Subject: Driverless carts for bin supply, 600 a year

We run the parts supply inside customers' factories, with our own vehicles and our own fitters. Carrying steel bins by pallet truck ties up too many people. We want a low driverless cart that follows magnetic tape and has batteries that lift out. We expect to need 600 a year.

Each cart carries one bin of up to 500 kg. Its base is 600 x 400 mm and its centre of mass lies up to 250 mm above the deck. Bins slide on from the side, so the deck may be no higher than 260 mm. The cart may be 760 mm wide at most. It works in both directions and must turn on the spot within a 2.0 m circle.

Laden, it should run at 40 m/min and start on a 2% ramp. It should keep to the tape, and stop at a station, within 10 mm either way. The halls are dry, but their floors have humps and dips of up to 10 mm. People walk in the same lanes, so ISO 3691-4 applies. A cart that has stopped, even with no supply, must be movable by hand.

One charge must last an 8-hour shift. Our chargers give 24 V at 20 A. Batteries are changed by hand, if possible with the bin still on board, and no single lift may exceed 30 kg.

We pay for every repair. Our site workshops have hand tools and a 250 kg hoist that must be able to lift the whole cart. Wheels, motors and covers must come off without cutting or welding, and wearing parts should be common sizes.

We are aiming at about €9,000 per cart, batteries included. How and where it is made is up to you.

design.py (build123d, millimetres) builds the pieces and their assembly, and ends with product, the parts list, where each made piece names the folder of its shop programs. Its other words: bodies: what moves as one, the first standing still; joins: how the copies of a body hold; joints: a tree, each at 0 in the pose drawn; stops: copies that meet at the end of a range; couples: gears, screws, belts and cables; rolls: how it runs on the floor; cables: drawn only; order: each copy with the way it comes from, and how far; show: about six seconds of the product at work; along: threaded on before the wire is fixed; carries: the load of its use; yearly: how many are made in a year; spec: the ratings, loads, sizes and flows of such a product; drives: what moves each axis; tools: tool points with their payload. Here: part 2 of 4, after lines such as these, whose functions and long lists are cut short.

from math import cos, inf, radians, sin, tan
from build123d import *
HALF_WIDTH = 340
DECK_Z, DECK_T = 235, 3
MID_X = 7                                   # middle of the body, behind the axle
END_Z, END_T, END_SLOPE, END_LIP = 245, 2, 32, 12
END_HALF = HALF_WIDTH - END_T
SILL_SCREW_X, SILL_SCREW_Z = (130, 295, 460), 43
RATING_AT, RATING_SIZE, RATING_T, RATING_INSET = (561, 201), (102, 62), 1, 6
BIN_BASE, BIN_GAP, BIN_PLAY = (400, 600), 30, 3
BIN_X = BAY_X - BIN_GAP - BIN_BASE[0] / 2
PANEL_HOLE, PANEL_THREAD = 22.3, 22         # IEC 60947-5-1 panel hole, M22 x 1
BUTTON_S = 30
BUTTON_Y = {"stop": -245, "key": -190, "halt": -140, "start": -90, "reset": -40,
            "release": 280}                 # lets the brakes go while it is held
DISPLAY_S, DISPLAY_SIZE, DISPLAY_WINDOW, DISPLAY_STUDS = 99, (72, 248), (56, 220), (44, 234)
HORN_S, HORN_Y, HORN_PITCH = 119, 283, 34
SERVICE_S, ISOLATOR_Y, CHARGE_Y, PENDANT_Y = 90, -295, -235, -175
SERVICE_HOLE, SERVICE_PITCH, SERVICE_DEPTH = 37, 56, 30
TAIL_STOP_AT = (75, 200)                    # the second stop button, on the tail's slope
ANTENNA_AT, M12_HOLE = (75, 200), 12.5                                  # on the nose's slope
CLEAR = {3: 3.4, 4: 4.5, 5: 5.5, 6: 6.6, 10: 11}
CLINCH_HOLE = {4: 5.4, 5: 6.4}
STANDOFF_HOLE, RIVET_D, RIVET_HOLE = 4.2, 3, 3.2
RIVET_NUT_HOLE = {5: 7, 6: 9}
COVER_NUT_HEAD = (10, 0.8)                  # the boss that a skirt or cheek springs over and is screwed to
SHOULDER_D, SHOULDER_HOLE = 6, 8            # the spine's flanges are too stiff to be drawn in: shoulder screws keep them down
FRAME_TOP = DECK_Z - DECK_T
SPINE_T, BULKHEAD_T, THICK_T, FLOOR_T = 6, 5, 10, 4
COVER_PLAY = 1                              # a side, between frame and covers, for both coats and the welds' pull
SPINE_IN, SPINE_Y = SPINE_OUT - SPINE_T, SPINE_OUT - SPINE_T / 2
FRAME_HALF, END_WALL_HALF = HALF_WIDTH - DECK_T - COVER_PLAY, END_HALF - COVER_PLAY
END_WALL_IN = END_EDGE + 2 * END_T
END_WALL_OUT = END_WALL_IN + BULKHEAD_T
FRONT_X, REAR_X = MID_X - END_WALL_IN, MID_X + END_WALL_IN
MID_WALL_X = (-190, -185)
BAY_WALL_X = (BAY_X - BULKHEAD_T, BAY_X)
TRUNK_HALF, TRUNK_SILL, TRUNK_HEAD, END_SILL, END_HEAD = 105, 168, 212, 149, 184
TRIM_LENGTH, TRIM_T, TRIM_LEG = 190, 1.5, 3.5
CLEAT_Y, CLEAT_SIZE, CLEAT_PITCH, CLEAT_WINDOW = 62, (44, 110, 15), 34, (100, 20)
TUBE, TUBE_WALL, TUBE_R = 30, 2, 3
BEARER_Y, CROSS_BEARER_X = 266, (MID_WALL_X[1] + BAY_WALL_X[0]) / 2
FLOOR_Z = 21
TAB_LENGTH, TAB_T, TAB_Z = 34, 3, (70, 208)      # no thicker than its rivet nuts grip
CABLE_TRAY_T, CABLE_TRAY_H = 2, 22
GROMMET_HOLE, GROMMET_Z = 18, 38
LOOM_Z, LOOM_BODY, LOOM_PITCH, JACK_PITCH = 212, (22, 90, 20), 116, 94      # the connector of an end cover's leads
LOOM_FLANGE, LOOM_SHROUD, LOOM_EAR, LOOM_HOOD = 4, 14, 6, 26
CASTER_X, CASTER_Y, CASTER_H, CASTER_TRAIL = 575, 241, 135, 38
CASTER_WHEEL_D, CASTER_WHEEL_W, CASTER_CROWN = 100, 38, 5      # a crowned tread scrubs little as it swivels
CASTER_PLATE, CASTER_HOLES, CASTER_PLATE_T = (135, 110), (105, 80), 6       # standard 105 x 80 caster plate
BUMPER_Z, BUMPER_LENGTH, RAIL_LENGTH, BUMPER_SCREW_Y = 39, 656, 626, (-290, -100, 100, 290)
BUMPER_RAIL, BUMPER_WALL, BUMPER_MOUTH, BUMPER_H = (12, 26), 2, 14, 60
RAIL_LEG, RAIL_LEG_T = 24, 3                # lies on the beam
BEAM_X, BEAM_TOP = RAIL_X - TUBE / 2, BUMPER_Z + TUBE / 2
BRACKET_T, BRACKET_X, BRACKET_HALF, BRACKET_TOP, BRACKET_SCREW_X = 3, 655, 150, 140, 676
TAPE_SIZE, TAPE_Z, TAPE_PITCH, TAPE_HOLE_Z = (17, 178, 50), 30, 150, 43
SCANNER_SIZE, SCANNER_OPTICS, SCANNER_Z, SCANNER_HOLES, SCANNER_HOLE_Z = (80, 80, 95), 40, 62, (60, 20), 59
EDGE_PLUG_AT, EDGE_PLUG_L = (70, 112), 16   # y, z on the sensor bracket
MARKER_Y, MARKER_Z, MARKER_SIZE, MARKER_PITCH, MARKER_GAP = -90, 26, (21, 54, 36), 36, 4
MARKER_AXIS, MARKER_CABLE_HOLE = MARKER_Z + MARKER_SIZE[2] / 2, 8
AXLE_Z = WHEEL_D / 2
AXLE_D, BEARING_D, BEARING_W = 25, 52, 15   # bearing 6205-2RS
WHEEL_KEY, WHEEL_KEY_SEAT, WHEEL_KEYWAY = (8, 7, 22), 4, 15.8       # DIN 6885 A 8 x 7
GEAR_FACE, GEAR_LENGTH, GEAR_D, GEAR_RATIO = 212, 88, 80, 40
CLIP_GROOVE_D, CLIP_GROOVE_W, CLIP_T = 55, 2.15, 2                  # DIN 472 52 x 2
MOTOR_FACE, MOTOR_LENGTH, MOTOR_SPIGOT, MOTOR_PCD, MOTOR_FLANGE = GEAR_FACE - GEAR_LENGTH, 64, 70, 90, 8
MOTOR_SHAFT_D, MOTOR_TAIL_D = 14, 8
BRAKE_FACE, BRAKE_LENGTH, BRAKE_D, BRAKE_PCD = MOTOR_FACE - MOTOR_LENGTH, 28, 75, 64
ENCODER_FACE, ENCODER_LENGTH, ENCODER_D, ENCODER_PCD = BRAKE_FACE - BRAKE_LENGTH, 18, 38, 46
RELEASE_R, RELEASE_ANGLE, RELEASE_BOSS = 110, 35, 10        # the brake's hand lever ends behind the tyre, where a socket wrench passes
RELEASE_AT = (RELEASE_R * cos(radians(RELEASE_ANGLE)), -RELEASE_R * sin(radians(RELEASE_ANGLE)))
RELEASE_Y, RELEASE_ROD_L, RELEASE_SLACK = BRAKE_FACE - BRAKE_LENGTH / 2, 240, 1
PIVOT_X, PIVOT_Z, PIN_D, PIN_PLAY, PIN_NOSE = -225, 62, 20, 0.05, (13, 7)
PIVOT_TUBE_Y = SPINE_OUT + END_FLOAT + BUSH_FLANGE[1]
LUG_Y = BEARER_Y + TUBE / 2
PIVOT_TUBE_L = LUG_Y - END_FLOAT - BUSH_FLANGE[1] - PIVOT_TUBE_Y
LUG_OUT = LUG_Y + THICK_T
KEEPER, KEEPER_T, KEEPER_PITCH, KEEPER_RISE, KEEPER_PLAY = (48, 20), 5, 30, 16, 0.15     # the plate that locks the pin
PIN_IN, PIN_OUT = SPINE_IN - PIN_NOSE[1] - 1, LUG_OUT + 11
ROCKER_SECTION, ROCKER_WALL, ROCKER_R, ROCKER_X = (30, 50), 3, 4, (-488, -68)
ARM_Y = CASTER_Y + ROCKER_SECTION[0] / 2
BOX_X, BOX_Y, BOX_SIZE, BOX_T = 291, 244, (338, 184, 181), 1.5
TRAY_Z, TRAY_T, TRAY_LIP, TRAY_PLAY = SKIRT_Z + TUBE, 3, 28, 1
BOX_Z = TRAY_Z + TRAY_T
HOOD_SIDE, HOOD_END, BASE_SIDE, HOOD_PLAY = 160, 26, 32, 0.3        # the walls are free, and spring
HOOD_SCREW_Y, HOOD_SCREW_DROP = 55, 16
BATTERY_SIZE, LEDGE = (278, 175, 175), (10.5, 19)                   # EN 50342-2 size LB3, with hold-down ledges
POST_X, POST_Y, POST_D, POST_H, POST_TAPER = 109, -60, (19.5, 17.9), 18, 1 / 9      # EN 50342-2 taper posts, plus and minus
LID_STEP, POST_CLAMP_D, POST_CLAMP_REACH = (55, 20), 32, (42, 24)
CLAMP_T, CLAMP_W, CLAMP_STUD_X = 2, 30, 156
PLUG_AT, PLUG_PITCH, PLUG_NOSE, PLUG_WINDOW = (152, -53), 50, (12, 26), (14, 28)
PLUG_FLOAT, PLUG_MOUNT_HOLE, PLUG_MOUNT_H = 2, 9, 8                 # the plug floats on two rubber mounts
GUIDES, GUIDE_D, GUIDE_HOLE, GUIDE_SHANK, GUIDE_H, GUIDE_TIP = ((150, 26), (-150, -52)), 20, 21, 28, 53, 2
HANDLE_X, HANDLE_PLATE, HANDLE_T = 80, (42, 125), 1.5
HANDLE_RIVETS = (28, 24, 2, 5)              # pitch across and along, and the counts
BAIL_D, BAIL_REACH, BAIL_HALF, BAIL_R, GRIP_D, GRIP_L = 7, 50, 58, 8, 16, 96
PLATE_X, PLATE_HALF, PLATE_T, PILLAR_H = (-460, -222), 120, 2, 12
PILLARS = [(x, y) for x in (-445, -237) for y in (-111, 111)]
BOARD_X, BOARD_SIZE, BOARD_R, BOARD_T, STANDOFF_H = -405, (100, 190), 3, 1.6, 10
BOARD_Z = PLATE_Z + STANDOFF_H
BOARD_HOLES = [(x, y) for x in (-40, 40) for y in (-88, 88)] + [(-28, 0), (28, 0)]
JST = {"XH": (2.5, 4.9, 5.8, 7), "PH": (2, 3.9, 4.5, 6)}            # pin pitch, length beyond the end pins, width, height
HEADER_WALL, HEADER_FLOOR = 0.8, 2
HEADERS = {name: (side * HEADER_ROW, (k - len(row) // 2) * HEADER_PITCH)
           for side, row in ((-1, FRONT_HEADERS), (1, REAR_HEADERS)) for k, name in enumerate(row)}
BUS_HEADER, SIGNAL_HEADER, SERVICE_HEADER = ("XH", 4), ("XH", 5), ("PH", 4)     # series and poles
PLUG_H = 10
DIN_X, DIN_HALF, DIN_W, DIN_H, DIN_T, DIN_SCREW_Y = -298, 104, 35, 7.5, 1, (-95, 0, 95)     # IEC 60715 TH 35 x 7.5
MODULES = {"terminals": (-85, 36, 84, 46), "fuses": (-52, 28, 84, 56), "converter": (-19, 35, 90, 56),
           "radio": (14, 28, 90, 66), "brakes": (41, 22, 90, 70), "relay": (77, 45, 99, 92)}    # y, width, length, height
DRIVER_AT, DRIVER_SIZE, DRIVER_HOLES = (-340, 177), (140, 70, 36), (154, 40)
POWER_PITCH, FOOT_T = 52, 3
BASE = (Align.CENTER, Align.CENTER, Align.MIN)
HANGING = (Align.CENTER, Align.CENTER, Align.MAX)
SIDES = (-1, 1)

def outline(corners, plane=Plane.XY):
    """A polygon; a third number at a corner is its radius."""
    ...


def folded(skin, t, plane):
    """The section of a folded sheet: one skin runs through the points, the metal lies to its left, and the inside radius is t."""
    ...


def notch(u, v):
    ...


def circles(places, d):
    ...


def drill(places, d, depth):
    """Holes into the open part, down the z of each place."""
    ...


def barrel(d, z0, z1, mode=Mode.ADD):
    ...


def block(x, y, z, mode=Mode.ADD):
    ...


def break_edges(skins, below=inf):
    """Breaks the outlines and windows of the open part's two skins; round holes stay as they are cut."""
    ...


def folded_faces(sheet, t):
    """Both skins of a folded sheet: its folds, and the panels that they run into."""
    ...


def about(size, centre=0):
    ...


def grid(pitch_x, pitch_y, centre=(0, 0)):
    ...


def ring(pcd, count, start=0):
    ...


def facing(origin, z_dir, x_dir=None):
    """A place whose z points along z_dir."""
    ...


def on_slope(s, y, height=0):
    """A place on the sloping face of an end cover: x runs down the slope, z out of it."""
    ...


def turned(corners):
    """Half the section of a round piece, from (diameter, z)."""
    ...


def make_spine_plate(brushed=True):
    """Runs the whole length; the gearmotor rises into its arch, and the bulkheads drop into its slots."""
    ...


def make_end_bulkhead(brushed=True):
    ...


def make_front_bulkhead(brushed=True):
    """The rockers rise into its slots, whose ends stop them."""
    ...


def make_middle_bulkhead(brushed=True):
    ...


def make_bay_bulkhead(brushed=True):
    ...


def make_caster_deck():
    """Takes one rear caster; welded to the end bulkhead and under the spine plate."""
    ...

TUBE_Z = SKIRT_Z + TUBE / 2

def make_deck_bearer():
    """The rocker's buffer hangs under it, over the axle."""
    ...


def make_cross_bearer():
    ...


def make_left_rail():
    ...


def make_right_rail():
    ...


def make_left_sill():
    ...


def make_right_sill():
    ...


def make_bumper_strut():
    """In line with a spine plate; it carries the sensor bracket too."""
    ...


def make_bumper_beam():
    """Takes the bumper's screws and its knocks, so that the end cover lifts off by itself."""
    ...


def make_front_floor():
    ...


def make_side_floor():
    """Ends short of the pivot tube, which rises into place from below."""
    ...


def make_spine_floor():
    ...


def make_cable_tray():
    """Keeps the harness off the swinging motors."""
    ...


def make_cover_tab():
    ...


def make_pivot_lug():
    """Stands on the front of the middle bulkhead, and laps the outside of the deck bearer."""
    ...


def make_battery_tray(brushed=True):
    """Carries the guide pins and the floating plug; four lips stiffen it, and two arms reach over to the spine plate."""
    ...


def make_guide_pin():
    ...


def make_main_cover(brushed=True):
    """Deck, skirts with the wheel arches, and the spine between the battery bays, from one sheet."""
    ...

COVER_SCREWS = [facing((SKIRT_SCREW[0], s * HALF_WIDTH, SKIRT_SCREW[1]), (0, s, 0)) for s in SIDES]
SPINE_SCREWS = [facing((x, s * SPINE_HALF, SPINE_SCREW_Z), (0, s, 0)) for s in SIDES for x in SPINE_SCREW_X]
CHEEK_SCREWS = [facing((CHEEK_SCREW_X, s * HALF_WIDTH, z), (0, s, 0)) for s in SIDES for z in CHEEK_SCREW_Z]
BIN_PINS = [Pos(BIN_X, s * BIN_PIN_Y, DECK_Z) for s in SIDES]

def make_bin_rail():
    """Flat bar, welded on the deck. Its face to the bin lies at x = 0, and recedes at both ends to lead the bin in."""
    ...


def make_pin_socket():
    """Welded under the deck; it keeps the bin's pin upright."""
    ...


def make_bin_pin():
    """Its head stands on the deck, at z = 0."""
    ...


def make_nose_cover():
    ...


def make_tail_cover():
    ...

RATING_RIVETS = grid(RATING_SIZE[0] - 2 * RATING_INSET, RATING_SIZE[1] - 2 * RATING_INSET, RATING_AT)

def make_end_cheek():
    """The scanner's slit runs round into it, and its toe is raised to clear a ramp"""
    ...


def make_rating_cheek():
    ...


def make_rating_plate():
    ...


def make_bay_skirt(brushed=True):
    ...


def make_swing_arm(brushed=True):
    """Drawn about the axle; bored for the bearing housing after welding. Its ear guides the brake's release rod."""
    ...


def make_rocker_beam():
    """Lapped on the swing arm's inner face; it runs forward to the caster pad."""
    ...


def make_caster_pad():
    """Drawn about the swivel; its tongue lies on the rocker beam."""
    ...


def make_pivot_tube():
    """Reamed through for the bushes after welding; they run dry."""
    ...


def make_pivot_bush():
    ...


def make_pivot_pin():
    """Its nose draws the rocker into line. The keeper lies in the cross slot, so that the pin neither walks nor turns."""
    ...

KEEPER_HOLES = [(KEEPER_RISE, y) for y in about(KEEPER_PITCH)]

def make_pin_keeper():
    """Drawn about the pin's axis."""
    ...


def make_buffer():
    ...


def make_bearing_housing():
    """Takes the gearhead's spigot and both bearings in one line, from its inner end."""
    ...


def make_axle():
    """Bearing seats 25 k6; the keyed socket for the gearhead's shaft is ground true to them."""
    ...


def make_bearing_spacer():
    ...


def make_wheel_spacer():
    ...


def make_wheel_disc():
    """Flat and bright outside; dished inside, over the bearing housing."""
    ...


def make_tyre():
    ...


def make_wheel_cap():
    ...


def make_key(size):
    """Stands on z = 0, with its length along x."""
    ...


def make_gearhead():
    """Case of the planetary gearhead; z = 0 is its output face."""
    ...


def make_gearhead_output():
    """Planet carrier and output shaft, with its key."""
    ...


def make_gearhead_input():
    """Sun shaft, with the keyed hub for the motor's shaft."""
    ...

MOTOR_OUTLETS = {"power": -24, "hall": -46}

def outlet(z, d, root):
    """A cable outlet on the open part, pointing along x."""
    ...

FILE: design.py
def make_motor_stator():
    """Stator and case; z = 0 is the flange."""
    with BuildPart() as stator:
        with BuildSketch():
            RectangleRounded(GEAR_D, GEAR_D, 6)
        extrude(amount=-MOTOR_FLANGE)
        barrel(MOTOR_SPIGOT, 0, 3)
        barrel(GEAR_D - 2, -MOTOR_LENGTH, -MOTOR_FLANGE)
        outlet(MOTOR_OUTLETS["power"], 16, 35)
        outlet(MOTOR_OUTLETS["hall"], 11, 35)
        barrel(41, 11.8 - MOTOR_LENGTH, -11.8, Mode.SUBTRACT)
        barrel(15.1, -MOTOR_LENGTH, 3, Mode.SUBTRACT)
        drill([(x, y, 0) for x, y in ring(MOTOR_PCD, 4, 45)], CLEAR[5], MOTOR_FLANGE)
        drill([facing((x, y, -MOTOR_LENGTH), (0, 0, -1)) for x, y in ring(BRAKE_PCD, 3, 60)], 4, 10)
    return stator.part


def tail_shaft(play=0.0):
    """The section of the motor's rear shaft, with its flat."""
    with BuildSketch() as section:
        Circle((MOTOR_TAIL_D - play) / 2)
        notch((MOTOR_TAIL_D / 2 - 1 - play, MOTOR_TAIL_D), about(MOTOR_TAIL_D))
    return section.sketch


def make_motor_rotor():
    with BuildPart() as rotor:
        barrel(40, 12 - MOTOR_LENGTH, -12)
        barrel(15, -MOTOR_LENGTH, 3)
        barrel(MOTOR_SHAFT_D - 0.02, 3, 30)
        block((4, 9), about(4.98), (9, 28))
        extrude(Plane.XY.offset(-MOTOR_LENGTH) * tail_shaft(0.02), amount=-(BRAKE_LENGTH + ENCODER_LENGTH - 5))
    return rotor.part


def make_brake():
    """Coil, springs and armature of the spring-applied brake; z = 0 lies on the motor."""
    with BuildPart() as brake:
        barrel(BRAKE_D, -BRAKE_LENGTH, 0)
        outlet(-BRAKE_LENGTH / 2, 9, 34)
        barrel(52.4, -9.2, -2.8, Mode.SUBTRACT)
        barrel(20.2, -BRAKE_LENGTH, 0, Mode.SUBTRACT)
        drill([(x, y, 0) for x, y in ring(BRAKE_PCD, 3, 60)], CLEAR[4], BRAKE_LENGTH)
        drill([facing((0, y, -BRAKE_LENGTH), (0, 0, -1)) for y in about(ENCODER_PCD)], 3, 8)
    return brake.part


def make_brake_lever():
    """The brake's hand release, along x: a yoke round its case, and a swivel nut for the rod."""
    with BuildPart() as lever:
        with BuildSketch():
            Circle(BRAKE_D / 2 + 4)
            Circle(BRAKE_D / 2, mode=Mode.SUBTRACT)
            notch((-BRAKE_D, -6), about(2 * BRAKE_D))
            with Locations((RELEASE_R, 0)):
                Circle(7)
        extrude(amount=RELEASE_BOSS / 2, both=True)
        block((BRAKE_D / 2 + 2, RELEASE_R), about(8), about(8))
        drill([(RELEASE_R, 0, RELEASE_BOSS / 2)], 6, RELEASE_BOSS)
    return lever.part


def make_brake_disc():
    with BuildPart() as disc:
        barrel(52, -9, -3)
        barrel(20, -16, -1)
        extrude(tail_shaft(), amount=-BRAKE_LENGTH, mode=Mode.SUBTRACT)
    return disc.part


def make_encoder():
    with BuildPart() as encoder:
        with BuildSketch():
            SlotOverall(ENCODER_PCD + 8, 12, rotation=90)
        extrude(amount=-2)
        barrel(ENCODER_D, -ENCODER_LENGTH, 0)
        outlet(-ENCODER_LENGTH / 2, 9, 16)
        barrel(30.4, -8.2, -5.8, Mode.SUBTRACT)
        barrel(14.2, 3 - ENCODER_LENGTH, 0, Mode.SUBTRACT)
        drill([(0, y, 0) for y in about(ENCODER_PCD)], CLEAR[3], 2)
    return encoder.part


def make_encoder_disc():
    with BuildPart() as disc:
        barrel(30, -8, -6)
        barrel(14, -13, -2)
        extrude(tail_shaft(), amount=-ENCODER_LENGTH, mode=Mode.SUBTRACT)
    return disc.part


# ================================================================ Casters; the origin lies on the floor under the swivel
def make_caster_plate():
    under = CASTER_H - CASTER_PLATE_T
    with BuildPart() as plate:
        with BuildSketch(Plane.XY.offset(under)):
            RectangleRounded(*CASTER_PLATE, 10)
            circles(grid(*CASTER_HOLES), CLEAR[10])
        extrude(amount=CASTER_PLATE_T)
        barrel(76, under - 9, under)                         # ball race
        barrel(20, under - 17.1, under - 9)                  # kingpin
        barrel(32, under - 21, under - 17.1)
    return plate.part


def make_caster_fork():
    crown, hub = CASTER_H - CASTER_PLATE_T - 9, CASTER_WHEEL_D / 2
    inner = CASTER_WHEEL_W / 2 + 2
    with BuildPart() as fork:
        barrel(80, crown - 8, crown - 0.05)
        for side in SIDES:
            extrude(outline([(-28, crown - 6), (CASTER_TRAIL - 10, hub - 16, 10), (CASTER_TRAIL + 18, hub - 12, 10), (28, crown - 6)],
                            Plane.XZ.offset(side * (inner + 2.5))), amount=2.5, both=True)
        with Locations(Location((CASTER_TRAIL, 0, hub), (90, 0, 0))):
            barrel(12, -inner - 6, inner + 6)
            for side in SIDES:
                with Locations((0, 0, side * (inner + 8))):
                    Cylinder(10, 6)
        barrel(20.1, crown - 8, crown, Mode.SUBTRACT)
    return fork.part


def make_caster_wheel():
    shoulder, half = CASTER_WHEEL_D / 2 - CASTER_CROWN, CASTER_WHEEL_W / 2
    with BuildPart() as wheel:
        with BuildSketch(Plane.XZ):
            with BuildLine():
                ThreePointArc((shoulder, -half), (CASTER_WHEEL_D / 2, 0), (shoulder, half))
                Polyline((shoulder, half), (0, half), (0, -half), (shoulder, -half))
            make_face()
        revolve(axis=Axis.Z)
        barrel(26, -half - 1.8, half + 1.8)
        Hole(12.1 / 2)
    return wheel.part


# ================================================================ Sensors and bumpers
BRACKET_BACK = BRACKET_X - BRACKET_T
TAPE_SCREWS = [facing((BRACKET_X, y, TAPE_Z + TAPE_HOLE_Z), (1, 0, 0)) for y in about(TAPE_PITCH)]
SCANNER_THREADS = grid(*SCANNER_HOLES, (0, SCANNER_HOLE_Z))
SCANNER_SCREWS = [facing((BRACKET_BACK, y, SCANNER_Z + z), (-1, 0, 0)) for y, z in SCANNER_THREADS]
BRACKET_SCREWS = [Pos(BRACKET_SCREW_X, s * SPINE_Y, BEAM_TOP + BRACKET_T) for s in SIDES]
BUMPER_SCREWS = [Pos(BEAM_X, y, BEAM_TOP + RAIL_LEG_T) for y in BUMPER_SCREW_Y]
EDGE_PLUG = facing((BRACKET_X, *EDGE_PLUG_AT), (1, 0, 0))


def make_sensor_bracket():
    """Bridges the bumper's struts; aluminium, so that it doesn't bend the tape's field. The scanner hangs in front of it, the tape sensor behind."""
    with BuildPart() as bracket:
        extrude(folded([(BRACKET_BACK, BRACKET_TOP), (BRACKET_BACK, BEAM_TOP), (BRACKET_SCREW_X + 14, BEAM_TOP)], BRACKET_T, Plane.XZ), amount=BRACKET_HALF, both=True)
        for side in SIDES:
            corner = [(side * BRACKET_HALF, BEAM_TOP + 26), (side * BRACKET_HALF, BRACKET_TOP), (side * TAPE_SIZE[1] / 2, BRACKET_TOP)]
            extrude(outline(corner, Plane.YZ.offset(BRACKET_BACK)), amount=BRACKET_T, mode=Mode.SUBTRACT)
        drill(TAPE_SCREWS, CLEAR[4], BRACKET_T)
        drill(SCANNER_SCREWS + BRACKET_SCREWS, CLEAR[5], BRACKET_T)
        drill([EDGE_PLUG], M12_HOLE, BRACKET_T)
    return bracket.part


def make_tape_sensor():
    depth, width, height = TAPE_SIZE
    with BuildPart() as sensor:
        block((0, depth), about(width), (0, height))
        chamfer(sensor.edges().filter_by(Axis.Y).group_by(Axis.X)[-1], 2)
        with Locations(Location((depth, -45, 35), (0, 90, 0))):
            Cylinder(6, 8, align=BASE)
        drill([facing((0, y, TAPE_HOLE_Z), (-1, 0, 0)) for y in about(TAPE_PITCH)], 4, 10)
    return sensor.part


def make_scanner():
    """Its back lies at x = 0, and its window is below."""
    depth, width, height = SCANNER_SIZE
    with BuildPart() as scanner:
        with BuildSketch(Plane.XY.offset(SCANNER_OPTICS)):
            with Locations((depth / 2, 0)):
                RectangleRounded(depth, width, 4)
        extrude(amount=height - SCANNER_OPTICS)
        with Locations((depth / 2, 0, 0)):
            Cone(30, 35, SCANNER_OPTICS, align=BASE)
        drill([facing((0, y, z), (-1, 0, 0)) for y, z in SCANNER_THREADS], 5, 9)
    return scanner.part


def make_edge_plug():
    """The safety edge's plug, screwed into its panel socket; both are drawn as one"""
    with BuildPart() as plug:
        barrel(17, 0, 3)
        barrel(14, 3, EDGE_PLUG_L)
        barrel(12, -14, 0)
    return plug.part


def make_marker_spacer():
    """Holds the marker sensor off the steel."""
    with BuildPart() as spacer:
        with BuildSketch():
            RectangleRounded(MARKER_SIZE[2], MARKER_SIZE[1], 3)
            circles([(0, y) for y in about(MARKER_PITCH)], CLEAR[4])
        extrude(amount=MARKER_GAP)
    return spacer.part


def make_marker_sensor():
    with BuildPart() as sensor:
        Box(MARKER_SIZE[2], MARKER_SIZE[1], MARKER_SIZE[0], align=BASE)
        chamfer(sensor.edges().filter_by(Axis.Z), 2)
        drill([(0, y, MARKER_SIZE[0]) for y in about(MARKER_PITCH)], CLEAR[4], MARKER_SIZE[0])
    return sensor.part


def rail_section():
    """A C-section as (depth, height), with a leg that lies on the beam."""
    depth, half, wall, mouth = BUMPER_RAIL[0], BUMPER_RAIL[1] / 2, BUMPER_WALL, BUMPER_MOUTH / 2
    upper = [(0, half), (depth, half), (depth, mouth), (depth - wall, mouth), (depth - wall, half - wall), (wall, half - wall)]
    leg = [(0, TUBE / 2), (-RAIL_LEG, TUBE / 2), (-RAIL_LEG, TUBE / 2 + RAIL_LEG_T), (wall, TUBE / 2 + RAIL_LEG_T), (wall, half)]
    return leg + upper[1:] + [(x, -z) for x, z in upper[::-1]]


def make_bumper_rail():
    with BuildPart() as rail:
        extrude(outline(rail_section(), Plane.XZ), amount=RAIL_LENGTH / 2, both=True)
        drill([(-TUBE / 2, y, TUBE / 2 + RAIL_LEG_T) for y in BUMPER_SCREW_Y], CLEAR[5], RAIL_LEG_T)
    return rail.part


def make_safety_edge():
    """Hollow rubber profile with a contact strip; its foot is a tight fit in the rail."""
    depth, foot, neck = BUMPER_RAIL[0], BUMPER_RAIL[1] / 2 - BUMPER_WALL, BUMPER_MOUTH / 2 + 0.04
    upper = [(depth - 6.5, foot), (depth - BUMPER_WALL, foot), (depth - BUMPER_WALL, neck), (depth, neck), (depth, 15), (depth + BUMPER_H, 15, 12)]
    with BuildPart() as edge:
        extrude(outline(upper + [(c[0], -c[1], *c[2:]) for c in upper[::-1]], Plane.XZ), amount=BUMPER_LENGTH / 2, both=True)
        extrude(outline([(depth + 4, -12), (depth + BUMPER_H - 3, -12, 9), (depth + BUMPER_H - 3, 12, 9), (depth + 4, 12)], Plane.XZ),
                amount=BUMPER_LENGTH / 2 - 4, both=True, mode=Mode.SUBTRACT)
    return edge.part


# ================================================================ Battery boxes; the origin is the middle of the underside
BASE_END, BASE_HALF = [size / 2 - BOX_T - HOOD_PLAY for size in BOX_SIZE[:2]]
HOOD_SCREWS = [facing((s * BOX_SIZE[0] / 2, y, BOX_SIZE[2] - HOOD_SCREW_DROP), (s, 0, 0)) for s in SIDES for y in about(2 * HOOD_SCREW_Y)]
PLATE_RIVETS = [((i - (HANDLE_RIVETS[2] - 1) / 2) * HANDLE_RIVETS[0], (k - (HANDLE_RIVETS[3] - 1) / 2) * HANDLE_RIVETS[1])
                for i in range(HANDLE_RIVETS[2]) for k in range(HANDLE_RIVETS[3])]
HOOD_RIVETS = [(s * HANDLE_X + x, y) for s in SIDES for x, y in PLATE_RIVETS]
CLAMP_STUDS = [(s * CLAMP_STUD_X, 0) for s in SIDES]
SOCKET_STUDS = [(PLUG_AT[0], y) for y in about(PLUG_PITCH, PLUG_AT[1])]


def make_box_base():
    """Floor and end walls, with low sides that the hood laps."""
    wall, bend = BOX_SIZE[2] - 2 * BOX_T - 2, 2 * BOX_T
    with BuildPart() as base:
        extrude(folded([(-BASE_END, wall), (-BASE_END, 0), (BASE_END, 0), (BASE_END, wall)], BOX_T, Plane.XZ), amount=BASE_HALF - bend, both=True)
        extrude(folded([(-BASE_HALF, BASE_SIDE), (-BASE_HALF, 0), (BASE_HALF, 0), (BASE_HALF, BASE_SIDE)], BOX_T, Plane.YZ), amount=BASE_END - bend, both=True)
        with BuildSketch(Plane.YZ):                          # gas vents
            with Locations((0, wall - 50)):
                with GridLocations(50, 12, 2, 3):
                    SlotOverall(36, 4)
        extrude(amount=BASE_END, both=True, mode=Mode.SUBTRACT)
        with BuildSketch():
            with Locations(PLUG_AT):
                RectangleRounded(*PLUG_WINDOW, 1.5)
            with Locations(*GUIDES):
                Circle(GUIDE_HOLE / 2)
        extrude(amount=BOX_T, mode=Mode.SUBTRACT)
        drill([place * Pos(0, 0, -BOX_T - HOOD_PLAY) for place in HOOD_SCREWS], CLINCH_HOLE[5], BOX_T)
        drill([(x, y, BOX_T) for x, y in CLAMP_STUDS], 5, BOX_T)
        drill([(x, y, BOX_T) for x, y in SOCKET_STUDS], 4, BOX_T)
    return base.part


def make_box_hood(brushed=True):
    """Top and long sides; the short end flanges lift the base."""
    end, side, top = BOX_SIZE[0] / 2, BOX_SIZE[1] / 2, BOX_SIZE[2]
    bend = 2 * BOX_T
    with BuildPart() as hood:
        extrude(folded([(side, top - HOOD_SIDE), (side, top), (-side, top), (-side, top - HOOD_SIDE)], BOX_T, Plane.YZ), amount=end - bend, both=True)
        extrude(folded([(end, top - HOOD_END), (end, top), (-end, top), (-end, top - HOOD_END)], BOX_T, Plane.XZ), amount=side - bend, both=True)
        for s in SIDES:                                      # the sides run on to close the corners
            block(about(2 * end), (s * (side - BOX_T), s * side), (top - HOOD_SIDE, top - 2 * bend))
        if brushed:
            break_edges(folded_faces(hood, BOX_T), below=top - bend - BOX_T)       # the corner reliefs are drawn square
        drill(HOOD_SCREWS, CLEAR[5], BOX_T)
        drill([(x, y, top) for x, y in HOOD_RIVETS], RIVET_HOLE, BOX_T)
    return hood.part


def make_battery_clamp():
    """Keeps the battery's ledge from lifting; drawn on the box's floor."""
    web = BATTERY_SIZE[0] / 2 + 0.5
    with BuildPart() as clamp:
        extrude(folded([(web - LEDGE[0], LEDGE[1]), (web, LEDGE[1]), (web, 0), (CLAMP_STUD_X + 8, 0)], CLAMP_T, Plane.XZ), amount=CLAMP_W / 2, both=True)
        drill([(CLAMP_STUD_X, 0, CLAMP_T)], CLEAR[5], CLAMP_T)
    return clamp.part


POST_Z = BATTERY_SIZE[2] - LID_STEP[1]


def taper_post(d, mode=Mode.ADD):
    Cone(d / 2, (d - POST_TAPER * POST_H) / 2, POST_H, align=BASE, mode=mode)


def make_battery():
    """The posts stand at the two ends of a step in the lid, and stay under its top."""
    length, width, height = BATTERY_SIZE
    with BuildPart() as battery:
        Box(length - 2 * LEDGE[0], width, height, align=BASE)
        Box(length, width, LEDGE[1], align=BASE)
        chamfer(battery.edges().filter_by(Axis.Y).group_by(Axis.X)[0] + battery.edges().filter_by(Axis.Y).group_by(Axis.X)[-1], 1.5)
        chamfer(battery.edges().filter_by(Axis.X).group_by(Axis.Z)[0], 1.4)
        block(about(length), (-width / 2, LID_STEP[0] - width / 2), (POST_Z, height), Mode.SUBTRACT)
        for x, d in zip((POST_X, -POST_X), POST_D):
            with Locations((x, POST_Y, POST_Z)):
                taper_post(d)
    return battery.part


def make_post_clamp(d, reach):
    """A post clamp in its insulating cover; that of the plus post holds the fuse."""
    with BuildPart() as clamp:
        barrel(POST_CLAMP_D, 1, LID_STEP[1])
        block((0, reach), about(24), (1, LID_STEP[1]))
        taper_post(d, Mode.SUBTRACT)
    return clamp.part


def plug_flange(hole):
    with BuildSketch() as flange:
        RectangleRounded(20, PLUG_PITCH + hole + 7, 3)
        circles([(0, y) for y in about(PLUG_PITCH)], hole)
    return flange.sketch


SOCKET_H, BAY_PLUG_H, PLUG_DROP = 26, 18, 3


def make_battery_socket():
    """Stands on the box's floor, with its mouth down."""
    with BuildPart() as socket:
        extrude(plug_flange(CLEAR[4]), amount=FOOT_T)
        Box(18, 32, SOCKET_H, align=BASE)
        Box(PLUG_NOSE[0] + 0.6, PLUG_NOSE[1] + 0.6, 17, align=BASE, mode=Mode.SUBTRACT)
    return socket.part


def make_bay_plug():
    """Hangs under the tray on its mounts; its tapered nose rises into the box."""
    with BuildPart() as plug:
        Box(*PLUG_NOSE, PLUG_DROP + TRAY_T + BOX_T + 16, align=BASE)
        chamfer(plug.edges().group_by(Axis.Z)[-1], 3.5)
        extrude(plug_flange(PLUG_MOUNT_HOLE), amount=-FOOT_T)
        Box(22, 32, BAY_PLUG_H, align=HANGING)
    return plug.part


HINGE_Z = GRIP_D / 2


def make_handle_plate():
    """The bail turns in the raised channel and stops upright at the two ears."""
    channel = BAIL_HALF - BAIL_R
    with BuildPart() as plate:
        with BuildSketch():
            RectangleRounded(*HANDLE_PLATE, 2)
            circles(PLATE_RIVETS, RIVET_HOLE)
        extrude(amount=HANDLE_T)
        extrude(outline([(-5.5, 0), (5.5, 0), (5.5, HINGE_Z + 5.5, 5), (-5.5, HINGE_Z + 5.5, 5)], Plane.XZ), amount=channel - 0.3, both=True)
        with Locations(Location((0, 0, HINGE_Z), (90, 0, 0))):
            Cylinder(BAIL_D / 2 + 0.15, 2 * channel, mode=Mode.SUBTRACT)
        for side in SIDES:
            block((-BAIL_D / 2 - HANDLE_T, -BAIL_D / 2), about(8, side * BAIL_HALF), (0, HINGE_Z + 11))
    return plate.part


def make_handle_bail():
    with BuildPart() as bail:
        with BuildSketch(Plane.XY.offset(HINGE_Z), mode=Mode.PRIVATE) as loop:
            with Locations((BAIL_REACH / 2, 0)):
                RectangleRounded(BAIL_REACH, 2 * BAIL_HALF, BAIL_R)
        path = loop.sketch.wire()
        with BuildSketch(Plane(path @ 0, z_dir=path % 0)):
            Circle(BAIL_D / 2)
        sweep(path=path)
    return bail.part


def make_handle_grip():
    with BuildPart() as grip:
        with BuildSketch(Plane.XZ):
            with Locations((BAIL_REACH, HINGE_Z)):
                Circle(GRIP_D / 2)
                Circle(BAIL_D / 2, mode=Mode.SUBTRACT)
        extrude(amount=GRIP_L / 2, both=True)
        fillet(grip.edges().filter_by(GeomType.CIRCLE).group_by(SortBy.RADIUS)[-1], 2)
    return grip.part


# ================================================================ Electrics
def make_electrical_plate():
    with BuildPart() as plate:
        with BuildSketch():
            with Locations((sum(PLATE_X) / 2, 0)):
                RectangleRounded(PLATE_X[1] - PLATE_X[0], 2 * PLATE_HALF, 6)
            circles(PILLARS, CLEAR[4])
            circles([(BOARD_X + x, y) for x, y in BOARD_HOLES], STANDOFF_HOLE)
            circles([(DIN_X, y) for y in DIN_SCREW_Y], CLINCH_HOLE[4])
        extrude(amount=PLATE_T)
    return plate.part


def make_control_board():
    with BuildPart() as board:
        with BuildSketch():
            RectangleRounded(*BOARD_SIZE, BOARD_R)
            circles(BOARD_HOLES, 3.2)
        extrude(amount=BOARD_T)
    return board.part


def header_size(series, poles):
    pitch, ends, width, height = JST[series]
    return width, (poles - 1) * pitch + ends, height


def make_board_header(kind):
    width, length, height = header_size(*kind)
    with BuildPart() as header:
        Box(width, length, height, align=BASE)
        block(about(width - 2 * HEADER_WALL), about(length - 2 * HEADER_WALL), (HEADER_FLOOR, height), Mode.SUBTRACT)
        block((0, width), about(2), (HEADER_FLOOR + 1, height), Mode.SUBTRACT)       # keyway
    return header.part


def make_board_plug(kind):
    width, length, height = header_size(*kind)
    with BuildPart() as plug:
        block(*[about(size - 2 * HEADER_WALL + 0.04) for size in (width, length)], (HEADER_FLOOR, height + 0.2))     # a friction fit in its header
        block((0, width / 2 - 0.1), about(1.8), (HEADER_FLOOR + 1, height))
        block(about(width - 0.2), about(length - 0.2), (height + 0.2, PLUG_H))
    return plug.part


def make_pillar():
    with BuildPart() as pillar:
        with BuildSketch():
            RegularPolygon(7 / 2, 6, major_radius=False)
        extrude(amount=PILLAR_H)
        barrel(4, -5, 0)
        drill([(0, 0, PILLAR_H)], 4, 8)
    return pillar.part


def make_din_rail():
    half, trough = DIN_W / 2, 13.5
    right = [(trough, 0), (trough, DIN_H - DIN_T), (half, DIN_H - DIN_T), (half, DIN_H), (trough - DIN_T, DIN_H), (trough - DIN_T, DIN_T)]
    with BuildPart() as rail:
        extrude(outline(right + [(-x, z) for x, z in right[::-1]], Plane.XZ), amount=DIN_HALF, both=True)
        drill([(0, y, DIN_T) for y in DIN_SCREW_Y], CLEAR[4], DIN_T)
    return rail.part


MODULE_STEP = 8


def make_module(name):
    """A unit that clips on the 35 mm rail; z = 0 is the rail's top, and its terminals lie on the two shoulders."""
    _, width, length, height = MODULES[name]
    with BuildPart() as module:
        block(about(length), about(width), (-4, height))
        block(about(36), about(width), (height, height + MODULE_STEP))
        block(about(DIN_W), about(width), (-DIN_T, 0), Mode.SUBTRACT)
        block(about(DIN_W - 1.4), about(width), (-4, 0), Mode.SUBTRACT)
    return module.part


DRIVER_TERMINAL_X, DRIVER_TERMINAL_H = 60, 10


def make_motor_driver():
    length, width, height = DRIVER_SIZE
    with BuildPart() as driver:
        with BuildSketch():
            RectangleRounded(DRIVER_HOLES[0] + 12, width, 4)
            circles(grid(*DRIVER_HOLES), CLEAR[4])
        extrude(amount=FOOT_T)
        Box(length, width, height, align=BASE)
        with Locations((0, 0, height)):
            with GridLocations(2 * DRIVER_TERMINAL_X, 0, 2, 1):      # keyed terminal plugs
                Box(14, width - 8, DRIVER_TERMINAL_H, align=BASE)
            with GridLocations(0, 10, 1, 7):                         # fins
                Box(90, 2, 8, align=BASE)
    return driver.part


POWER_SIZES = {"fuse": (70, 32, 28), "contactor": (66, 38, 72), "bus": (60, 30, 28),
               "charge fuse": (70, 32, 28), "charge relay": (56, 36, 48), "precharge": (64, 36, 40)}


def make_power_part(name):
    """A shrouded power part on a foot with two screw holes."""
    length, width, height = POWER_SIZES[name]
    with BuildPart() as part:
        Box(length, width, height, align=BASE)
        fillet(part.edges().filter_by(Axis.Z), 4)
        with BuildSketch():
            RectangleRounded(20, POWER_PITCH + 12, 4)
            circles([(0, y) for y in about(POWER_PITCH)], CLEAR[4])
        extrude(amount=FOOT_T)
    return part.part


def make_grommet(hole, bore, t):
    """Pushed in from its flange's side, until the lip springs out behind the plate."""
    half = t / 2
    with BuildPart() as grommet:
        revolve(turned([(bore, -half - 2), (hole + 6, -half - 2), (hole + 6, -half), (hole, -half), (hole, half),
                        (hole + 1.6, half), (hole - 1, half + 3), (bore, half + 3)]), Axis.Z)
    return grommet.part


def make_edge_trim():
    """Covers the sill of a window that the harness lies on."""
    with BuildPart() as trim:
        block(about(BULKHEAD_T + 2 * TRIM_T), about(TRIM_LENGTH), (-TRIM_LEG, TRIM_T))
        fillet(trim.edges().filter_by(Axis.Y).group_by(Axis.Z)[-1], TRIM_T)
        block(about(BULKHEAD_T), about(TRIM_LENGTH), (-TRIM_LEG, 0), Mode.SUBTRACT)
    return trim.part


# Phases, Hall sensors, brake and encoder: diameter, colour, and the outlet's station along the axle
MOTOR_CABLES = ((8, "orange", MOTOR_FACE + MOTOR_OUTLETS["power"]), (5, "grey", MOTOR_FACE + MOTOR_OUTLETS["hall"]),
                (4, "black", BRAKE_FACE - BRAKE_LENGTH / 2), (5, "green", ENCODER_FACE - ENCODER_LENGTH / 2))


def make_cable_cleat():
    """Grips one drive's cables next to the pivot, so that the arm's swing doesn't reach the driver's plugs. Its halves are drawn as one"""
    with BuildPart() as cleat:
        with BuildSketch():
            RectangleRounded(*CLEAT_SIZE[:2], 4)
            circles([(x, 0) for x in about(CLEAT_PITCH)], CLEAR[4])
            for d, _, station in MOTOR_CABLES:
                circles([(0, CLEAT_Y - station)], d + 0.2)
        extrude(amount=CLEAT_SIZE[2])
    return cleat.part


LOOM_MOUTH = (18, 80)


def loom_key(play):
    """The section of the connector's mouth; one cut corner keys it."""
    x, y = LOOM_MOUTH[0] / 2 - play, LOOM_MOUTH[1] / 2 - play
    return outline([(-x, -y), (x, -y), (x, y - 4), (x - 4, y), (-x, y)], Plane.XY.offset(LOOM_SHROUD))


def make_loom_socket():
    """Lies on the bulkhead with z outward, and takes all the leads of an end cover."""
    with BuildPart() as socket:
        with BuildSketch():
            RectangleRounded(32, LOOM_PITCH + 14, 4)
            circles([(0, y) for y in about(LOOM_PITCH)], CLEAR[4])
        extrude(amount=LOOM_FLANGE)
        Box(*LOOM_BODY, align=HANGING)
        Box(26, JACK_PITCH + 12, LOOM_SHROUD, align=BASE)
        extrude(loom_key(0), amount=-12, mode=Mode.SUBTRACT)
        drill([(0, y, LOOM_SHROUD) for y in about(JACK_PITCH)], 4, 12)
    return socket.part


def make_loom_plug():
    """Drawn in its socket; two screws lock it."""
    with BuildPart() as plug:
        extrude(loom_key(0.2), amount=-11)
        block(about(24), about(LOOM_MOUTH[1] + 4), (LOOM_SHROUD, LOOM_SHROUD + LOOM_HOOD))
        block(about(14), about(JACK_PITCH + 12), (LOOM_SHROUD, LOOM_SHROUD + LOOM_EAR))
        drill([(0, y, LOOM_SHROUD + LOOM_EAR) for y in about(JACK_PITCH)], CLEAR[4], LOOM_EAR)
    return plug.part


SWITCH_DEPTH = 40


def panel_barrel(bezel, height, depth=SWITCH_DEPTH):
    """A bezel on z = 0, and the M22 barrel with its contacts behind the panel."""
    barrel(bezel, 0, height)
    barrel(PANEL_THREAD, -16, 0)
    barrel(19, -depth, -16)


def make_stop_switch():
    with BuildPart() as switch:
        panel_barrel(32, 8)
        barrel(18, 8, 16)
    return switch.part


def make_stop_mushroom():
    with BuildPart() as head:
        barrel(40, 15, 27)
        fillet(head.edges().sort_by(Axis.Z)[-1], 6)
        barrel(18, 15, 16, Mode.SUBTRACT)
    return head.part


def make_button_switch():
    with BuildPart() as switch:
        panel_barrel(28, 3)
        barrel(20, 1, 3, Mode.SUBTRACT)
    return switch.part


def make_button_cap():
    with BuildPart() as cap:
        barrel(20, 1, 4)
        barrel(22, 3, 6)
        fillet(cap.edges().sort_by(Axis.Z)[-1], 1.5)
    return cap.part


def make_key_switch():
    with BuildPart() as switch:
        panel_barrel(25, 2)
        barrel(14, 2, 6)
        block(about(9), about(2), (1, 6), Mode.SUBTRACT)
    return switch.part


def make_pendant_socket():
    with BuildPart() as socket:
        panel_barrel(28, 3, SERVICE_DEPTH)
        barrel(20, 3, 10)
        barrel(15, 2, 10, Mode.SUBTRACT)
    return socket.part


def service_flange():
    with BuildSketch() as flange:
        RectangleRounded(SERVICE_PITCH + 14, 46, 8)
        circles([(x, 0) for x in about(SERVICE_PITCH)], CLEAR[4])
    return flange.sketch


def make_isolator():
    with BuildPart() as isolator:
        extrude(service_flange(), amount=FOOT_T)
        barrel(SERVICE_HOLE - 1, -SERVICE_DEPTH, 9)
        block(about(34), about(9), (9, 21))
    return isolator.part


def make_charging_socket():
    """Its contacts are sleeves, sunk in an insulating core: plus, minus and two pilots."""
    with BuildPart() as socket:
        extrude(service_flange(), amount=FOOT_T)
        barrel(SERVICE_HOLE - 1, -SERVICE_DEPTH, 10)
        barrel(30, -8, 10, Mode.SUBTRACT)
        barrel(24, -8, 8)
        drill([(x, 0, 8) for x in about(12)], 4.2, 20)
        drill([(0, y, 8) for y in about(14)], 2.2, 20)
        block((11, 15), about(3), (-8, 8))                   # key
    return socket.part


def make_charging_flap():
    with BuildPart() as flap:
        barrel(SERVICE_HOLE + 1, 10, 13)
        fillet(flap.edges().sort_by(Axis.Z)[-1], 1.5)
        block(about(14), (SERVICE_HOLE / 2, 23), (FOOT_T, 13))       # spring hinge
        block(about(14), (-24, 20), (10, 13))
    return flap.part


DISPLAY_DEPTH = 22


def make_display():
    with BuildPart() as display:
        with BuildSketch():
            RectangleRounded(*DISPLAY_SIZE, 2)
        extrude(amount=2)
        Box(DISPLAY_WINDOW[0] - 2, DISPLAY_WINDOW[1] - 2, DISPLAY_DEPTH, align=HANGING)
        with Locations(*grid(*DISPLAY_STUDS)):
            Cylinder(2, 10, align=HANGING)
    return display.part


def make_horn():
    with BuildPart() as horn:
        with BuildSketch():
            SlotOverall(HORN_PITCH + 10, 10, rotation=90)
        extrude(amount=-6)
        barrel(26, -16, 0)
        drill([(0, y, 0) for y in about(HORN_PITCH)], 4, 6)
    return horn.part


def make_antenna():
    with BuildPart() as antenna:
        barrel(46, 0, 14)
        fillet(antenna.edges().sort_by(Axis.Z)[-1], 6)
        barrel(12, -14, 0)
    return antenna.part


# ================================================================ Standard parts
CAP_HEADS = {3: (5.5, 2.5), 4: (7, 3), 5: (8.5, 4), 6: (10, 5), 10: (16, 8)}       # head and key
BUTTON_HEADS = {4: (7.6, 2.2, 2.5), 5: (9.5, 2.75, 3)}                             # head, its height, key
RIVET_NUT_L = 11                                                                   # drawn without its upset bulge


def sleeve(bore, d, length):
    with BuildPart() as part:
        with BuildSketch():
            Circle(d / 2)
            Circle(bore / 2, mode=Mode.SUBTRACT)
        extrude(amount=length)
    return part.part


def key_socket(size, top, depth):
    with BuildSketch(Plane.XY.offset(top)) as socket:
        RegularPolygon(size / 2, 6, major_radius=False)
    extrude(socket.sketch, amount=-depth, mode=Mode.SUBTRACT)


def make_cap_screw(d, length):
    head, key = CAP_HEADS[d]
    with BuildPart() as screw:
        revolve(turned([(0, -length), (d - 1.2, -length), (d, 0.6 - length), (d, 0), (head, 0), (head, 0.9 * d), (head - 0.2 * d, d), (0, d)]), Axis.Z)
        key_socket(key, d, 0.55 * d)
    return screw.part


def make_button_screw(d, length):
    head, height, key = BUTTON_HEADS[d]
    with BuildPart() as screw:
        revolve(turned([(0, -length), (d - 1.2, -length), (d, 0.6 - length), (d, 0), (head, 0), (head, 0.15 * height), (0.8 * head, 0.65 * height),
                        (0.45 * head, height), (0, height)]), Axis.Z)
        key_socket(key, height, 0.6 * height)
    return screw.part


SHOULDER_L, SHOULDER_THREAD = DECK_T + COVER_PLAY, 7

def make_shoulder_screw():
    end = -SHOULDER_L - SHOULDER_THREAD
    with BuildPart() as screw:
        revolve(turned([(0, end), (3.8, end), (5, end + 0.6), (5, -SHOULDER_L), (SHOULDER_D, -SHOULDER_L), (SHOULDER_D, 0), (11, 0), (11, 2), (10, 2.5), (0, 2.5)]), Axis.Z)
        key_socket(3, 2.5, 2.5)
    return screw.part


def make_cover_nut():
    """A rivet nut whose flat head stands on z = 0."""
    (head, height), body = COVER_NUT_HEAD, RIVET_NUT_HOLE[5] + 0.04
    with BuildPart() as nut:
        revolve(turned([(5, -RIVET_NUT_L), (body, -RIVET_NUT_L), (body, 0), (head, 0), (head - 2, height), (5, height)]), Axis.Z)
    return nut.part


def make_nut(d, flats, height, collar=0.0):
    with BuildPart() as nut:
        with BuildSketch():
            RegularPolygon(flats / 2, 6, major_radius=False)
        extrude(amount=height)
        if collar:
            barrel(flats - 1, height, height + collar)
        Hole(d / 2)
    return nut.part


def make_clinch_nut(d, body):
    with BuildPart() as nut:
        revolve(turned([(d, -0.9), (CLINCH_HOLE[d], -0.9), (CLINCH_HOLE[d], 0), (body, 0), (body, 2), (d, 2)]), Axis.Z)
    return nut.part


def make_rod(d, z0, z1):
    with BuildPart() as rod:
        barrel(d, z0, z1)
    return rod.part


def make_rivet():
    grip = 2 * BOX_T
    with BuildPart() as rivet:
        revolve(turned([(0, 1.8), (3, 1.3), (5.2, 0), (RIVET_D, 0), (RIVET_D, -grip), (5.2, -grip), (3, -grip - 1.3), (0, -grip - 1.8)]), Axis.Z)
    return rivet.part


def make_circlip(bore, d, t):
    with BuildPart() as clip:
        add(sleeve(bore, d, t))
        block((0, d), about(0.15 * d), (0, t), Mode.SUBTRACT)
    return clip.part


# ================================================================ Places; of each pair the left one, or that of the nose, comes first
def on_axle(side, station, x_dir=(0, 0, 1)):
    return facing((0, side * station, AXLE_Z), (0, side, 0), x_dir)


def on_motor(side, station):
    """As on_axle, but turned so that the cable outlets point forward."""
    return on_axle(side, station, (-1, 0, 0))


def on_pivot(side, station, way=1):
    return facing((PIVOT_X, side * station, PIVOT_Z), (0, side * way, 0))


def on_release(side, station, radius=RELEASE_R):
    """As on_axle, on the line of the brake's release rod."""
    return on_axle(side, station, (RELEASE_AT[0], 0, RELEASE_AT[1])) * Pos(radius, 0, 0)


def either_side(side, z, t=0):
    """A flat piece that is drawn for the right side is turned over for the left."""
    return Location((0, 0, z + t / 2), (0 if side > 0 else 180, 0, 0)) * Pos(0, 0, -t / 2)


def point(place, x=0, y=0, z=0):
    return tuple((place * Pos(x, y, z)).position)


OVER = Rot(180, 0, 0)
NOSE, TAIL = ENDS = Location((MID_X, 0, 0), (0, 0, 180)), Pos(MID_X, 0, 0)
CASTERS = [Pos(MID_X + end * CASTER_X, side * CASTER_Y, 0) for end in SIDES for side in SIDES]
BOXES = [Location((BOX_X, side * BOX_Y, BOX_Z), (0, 0, 0 if side > 0 else 180)) for side in SIDES]
HANDLES = [box * Location((s * HANDLE_X, 0, BOX_SIZE[2]), (0, 0, 0 if s > 0 else 180)) for box in BOXES for s in SIDES]
MARKER = facing((MID_WALL_X[1], MARKER_Y, MARKER_AXIS), (1, 0, 0))
RATING = facing((MID_X + RATING_AT[0], -HALF_WIDTH, RATING_AT[1]), (0, -1, 0), (1, 0, 0))
BUTTONS = {name: NOSE * on_slope(BUTTON_S, y) for name, y in BUTTON_Y.items()}
PENDANT = TAIL * on_slope(SERVICE_S, PENDANT_Y)
TAIL_STOP = TAIL * on_slope(*TAIL_STOP_AT)
ANTENNA = NOSE * on_slope(*ANTENNA_AT)
LOOMS = [end * facing((END_WALL_OUT, 0, LOOM_Z), (1, 0, 0)) for end in ENDS]
BEHIND = Pos(0, 0, -END_T) * OVER
SKIRT_SCREWS = [facing((x, s * HALF_WIDTH, SILL_SCREW_Z), (0, s, 0)) for s in SIDES for x in SILL_SCREW_X]
POSTS = [Pos(x, POST_Y, BOX_T + POST_Z) for x in (POST_X, -POST_X)]      # plus, minus
CLEATS = [facing((MID_WALL_X[1], s * CLEAT_Y, AXLE_Z), (1, 0, 0), (0, 0, s)) for s in SIDES]
SILLS = {"Front bulkhead-1": (FRONT_X - BULKHEAD_T / 2, END_SILL), "Middle bulkhead-1": (sum(MID_WALL_X) / 2, TRUNK_SILL),
         "Bay bulkhead-1": (sum(BAY_WALL_X) / 2, TRUNK_SILL), "End bulkhead-1": (REAR_X + BULKHEAD_T / 2, END_SILL)}
HOLES_UP, HOLES_DOWN = Rot(90, 0, 0), Rot(-90, 0, 0)         # of a square tube


def on_board(name):
    return Pos(BOARD_X + HEADERS[name][0], HEADERS[name][1], BOARD_Z + BOARD_T)


if __name__ == "__main__":
    spine_plate, caster_deck, deck_bearer = make_spine_plate(), make_caster_deck(), make_deck_bearer()
    side_floor, cover_tab, pivot_lug = make_side_floor(), make_cover_tab(), make_pivot_lug()
    battery_tray, guide_pin, end_cheek, bay_skirt = make_battery_tray(), make_guide_pin(), make_end_cheek(), make_bay_skirt()
    swing_arm, rocker_beam, caster_pad, buffer = make_swing_arm(), make_rocker_beam(), make_caster_pad(), make_buffer()
    pivot_tube, pivot_bush, pivot_pin, brake_lever = make_pivot_tube(), make_pivot_bush(), make_pivot_pin(), make_brake_lever()
    housing, axle, bearing_spacer, wheel_spacer = make_bearing_housing(), make_axle(), make_bearing_spacer(), make_wheel_spacer()
    wheel_disc, tyre, wheel_cap, wheel_key = make_wheel_disc(), make_tyre(), make_wheel_cap(), make_key(WHEEL_KEY)
    gearhead, gearhead_output, gearhead_input = make_gearhead(), make_gearhead_output(), make_gearhead_input()
    stator, rotor, brake, brake_disc = make_motor_stator(), make_motor_rotor(), make_brake(), make_brake_disc()
    encoder, encoder_disc, driver = make_encoder(), make_encoder_disc(), make_motor_driver()
    caster_plate, caster_fork, caster_wheel = make_caster_plate(), make_caster_fork(), make_caster_wheel()
    sensor_bracket, tape_sensor, scanner = make_sensor_bracket(), make_tape_sensor(), make_scanner()
    bumper_rail, safety_edge, grommet, pillar = make_bumper_rail(), make_safety_edge(), make_grommet(GROMMET_HOLE, 14, SPINE_T), make_pillar()
    box_base, box_hood, battery, battery_clamp = make_box_base(), make_box_hood(), make_battery(), make_battery_clamp()
    terminal_fuse, minus_clamp = [make_post_clamp(d, reach) for d, reach in zip(POST_D, POST_CLAMP_REACH)]
    loom_socket, loom_plug, plug_mount = make_loom_socket(), make_loom_plug(), make_grommet(PLUG_MOUNT_HOLE, 4.1, FOOT_T)
    battery_socket, bay_plug, cleat, trim = make_battery_socket(), make_bay_plug(), make_cable_cleat(), make_edge_trim()
    bumper_strut, bumper_beam, edge_plug = make_bumper_strut(), make_bumper_beam(), make_edge_plug()
    handle_plate, handle_bail, handle_grip = make_handle_plate(), make_handle_bail(), make_handle_grip()
    header, plug, button_switch, button_cap = make_board_header(BUS_HEADER), make_board_plug(BUS_HEADER), make_button_switch(), make_button_cap()
    signal_header, signal_plug = make_board_header(SIGNAL_HEADER), make_board_plug(SIGNAL_HEADER)
    inner_ring, outer_ring = sleeve(AXLE_D, 33.6, BEARING_W), sleeve(34.2, BEARING_D, BEARING_W)
    pin_keeper, bore_clip = make_pin_keeper(), make_circlip(45, CLIP_GROOVE_D, CLIP_T)
    cap = {size: make_cap_screw(*size) for size in ((3, 8), (4, 8), (4, 10), (4, 16), (4, 20), (4, 30), (4, 35), (5, 16),
                                                    (6, 12), (6, 20), (6, 50), (10, 16))}
    button = {size: make_button_screw(*size) for size in ((4, 6), (4, 8), (5, 8), (5, 10), (5, 12))}
    thin_nut_m6, locknut_m6, locknut_m5, locknut_m4 = make_nut(6, 10, 3), make_nut(6, 10, 5.2, 1.8), make_nut(5, 8, 4.7, 1.5), make_nut(4, 7, 3.2, 1.8)
    clinch_m4, clinch_m5, standoff, rivet = make_clinch_nut(4, 7.9), make_clinch_nut(5, 8.7), sleeve(3, STANDOFF_HOLE, STANDOFF_H), make_rivet()
    rod, stud_m4, long_stud_m4, stud_m5 = make_rod(6, -RELEASE_ROD_L, 0), make_rod(4, 0, 12), make_rod(4, 0, 18), make_rod(5, 0, 12)
    panel_nut, nut_m12, cover_nut, shoulder_screw = make_nut(PANEL_THREAD, 25, 4), make_nut(12, 16, 4), make_cover_nut(), make_shoulder_screw()
    rivet_nut, rivet_nut_m6 = [sleeve(d, hole + 0.04, RIVET_NUT_L) for d, hole in RIVET_NUT_HOLE.items()]
    bin_rail, pin_socket, bin_pin = make_bin_rail(), make_pin_socket(), make_bin_pin()
    stop_switch, stop_mushroom = make_stop_switch(), make_stop_mushroom()

    assembly = Compound(children=[
        *[Pos(0, s * SPINE_Y, 0) * spine_plate for s in SIDES],  # Spine plate
        NOSE * Pos(END_WALL_IN, 0, 0) * make_front_bulkhead(),  # Front bulkhead-1
        TAIL * Pos(END_WALL_IN, 0, 0) * make_end_bulkhead(),  # End bulkhead-1
        Pos(MID_WALL_X[0], 0, 0) * make_middle_bulkhead(),  # Middle bulkhead-1
        Pos(BAY_WALL_X[0], 0, 0) * make_bay_bulkhead(),  # Bay bulkhead-1
        *[TAIL * either_side(s, CASTER_H, THICK_T) * caster_deck for s in SIDES],  # Caster deck
        *[Pos(0, s * BEARER_Y, FRAME_TOP - TUBE / 2) * HOLES_DOWN * deck_bearer for s in SIDES],  # Deck bearer
        Location((CROSS_BEARER_X, 0, FRAME_TOP - TUBE / 2), (0, 0, 90)) * make_cross_bearer(),  # Cross bearer-1
        Pos(0, TUBE / 2 - FRAME_HALF, TUBE_Z) * make_left_rail(),  # Left rail-1
        Pos(0, FRAME_HALF - TUBE / 2, TUBE_Z) * make_right_rail(),  # Right rail-1
        Pos(0, TUBE / 2 - END_HALF, TUBE_Z) * make_left_sill(),  # Left sill-1
        Pos(0, END_HALF - TUBE / 2, TUBE_Z) * make_right_sill(),  # Right sill-1
        Pos(0, 0, FLOOR_Z) * make_front_floor(),  # Front floor-1
        *[either_side(s, FLOOR_Z, FLOOR_T) * side_floor for s in SIDES],  # Side floor
        Pos(0, 0, FLOOR_Z) * make_spine_floor(),  # Spine floor-1
        Pos(0, 0, TRUNK_SILL - TRIM_LEG - 0.5 - CABLE_TRAY_T) * make_cable_tray(),  # Cable tray-1
        *[end * Pos(0, s * (END_WALL_HALF - TAB_T / 2), 0) * cover_tab for end in ENDS for s in SIDES],  # Cover tab
        *[Pos(0, s * (LUG_Y + THICK_T / 2), 0) * pivot_lug for s in SIDES],  # Pivot lug
        *[end * Pos(0, s * SPINE_Y, BUMPER_Z) * HOLES_UP * bumper_strut for end in ENDS for s in SIDES],  # Bumper strut
        *[end * Location((BEAM_X, 0, BUMPER_Z), (0, 0, -90)) * HOLES_UP * bumper_beam for end in ENDS],  # Bumper beam
        *[box * Pos(0, 0, -TRAY_T) * battery_tray for box in BOXES],  # Battery tray
        *[box * Pos(x, y) * guide_pin for box in BOXES for x, y in GUIDES],  # Guide pin
        *[box * Pos(x, y, -TRAY_T) * OVER * cap[6, 12] for box in BOXES for x, y in GUIDES],  # Guide screw

        Pos(0, 0, 0) * make_main_cover(),  # Main cover-1
        *[Pos(BIN_X, 0, DECK_Z) * Rot(0, 0, turn) * Pos(BIN_BASE[0] / 2 + BIN_PLAY, 0, 0) * bin_rail for turn in (180, 0)],  # Bin rail
        *[place * Pos(0, 0, -DECK_T) * OVER * pin_socket for place in BIN_PINS],  # Pin socket
        *[place * bin_pin for place in BIN_PINS],  # Bin pin
        *[place * button[5, 12] for place in COVER_SCREWS],  # Cover screw
        *[place * Pos(0, 0, -DECK_T - COVER_PLAY) * cover_nut for place in COVER_SCREWS],  # Rail rivet nut
        *[place * shoulder_screw for place in SPINE_SCREWS],  # Spine screw
        NOSE * make_nose_cover(),  # Nose cover-1
        TAIL * make_tail_cover(),  # Tail cover-1
        *[end * Pos(0, s * (HALF_WIDTH - END_T / 2), 0) * end_cheek for end, s in ((NOSE, -1), (NOSE, 1), (TAIL, 1))],  # End cheek
        TAIL * Pos(0, END_T / 2 - HALF_WIDTH, 0) * make_rating_cheek(),  # Rating cheek-1
        *[end * place * button[5, 12] for end in ENDS for place in CHEEK_SCREWS],  # Cheek screw
        *[end * place * Pos(0, 0, -END_T - COVER_PLAY) * cover_nut for end in ENDS for place in CHEEK_SCREWS],  # Tab rivet nut
        RATING * make_rating_plate(),  # Rating plate-1
        *[RATING * Pos(x - RATING_AT[0], z - RATING_AT[1], RATING_T) * rivet for x, z in RATING_RIVETS],  # Plate rivet
        *[Pos(0, s * (HALF_WIDTH - END_T / 2), 0) * bay_skirt for s in SIDES],  # Bay skirt
        *[place * button[5, 10] for place in SKIRT_SCREWS],  # Skirt screw
        *[place * Pos(0, 0, -END_T) * OVER * rivet_nut for place in SKIRT_SCREWS],  # Sill rivet nut

        *[Location((0, s * (ARM_Y + THICK_T / 2), AXLE_Z), (90, 0, 0)) * swing_arm for s in SIDES],  # Swing arm
        *[on_pivot(s, PIVOT_TUBE_Y) * pivot_tube for s in SIDES],  # Pivot tube
        *[Pos(0, s * CASTER_Y, CASTER_H - ROCKER_SECTION[1] / 2) * rocker_beam for s in SIDES],  # Rocker beam
        *[place * Pos(0, 0, CASTER_H) * caster_pad for place in CASTERS[:2]],  # Caster pad
        *[on_pivot(s, PIVOT_TUBE_Y + y, way) * pivot_bush for s in SIDES for y, way in ((0, -1), (PIVOT_TUBE_L, 1))],  # Pivot bush
        *[on_pivot(s, PIN_IN) * pivot_pin for s in SIDES],  # Pivot pin
        *[on_pivot(s, LUG_OUT) * pin_keeper for s in SIDES],  # Pin keeper
        *[on_pivot(s, LUG_OUT + KEEPER_T) * Pos(x, y) * cap[6, 12] for s in SIDES for x, y in KEEPER_HOLES],  # Keeper screw
        *[Pos(0, s * BEARER_Y, FRAME_TOP - TUBE) * rivet_nut_m6 for s in SIDES],  # Buffer rivet nut
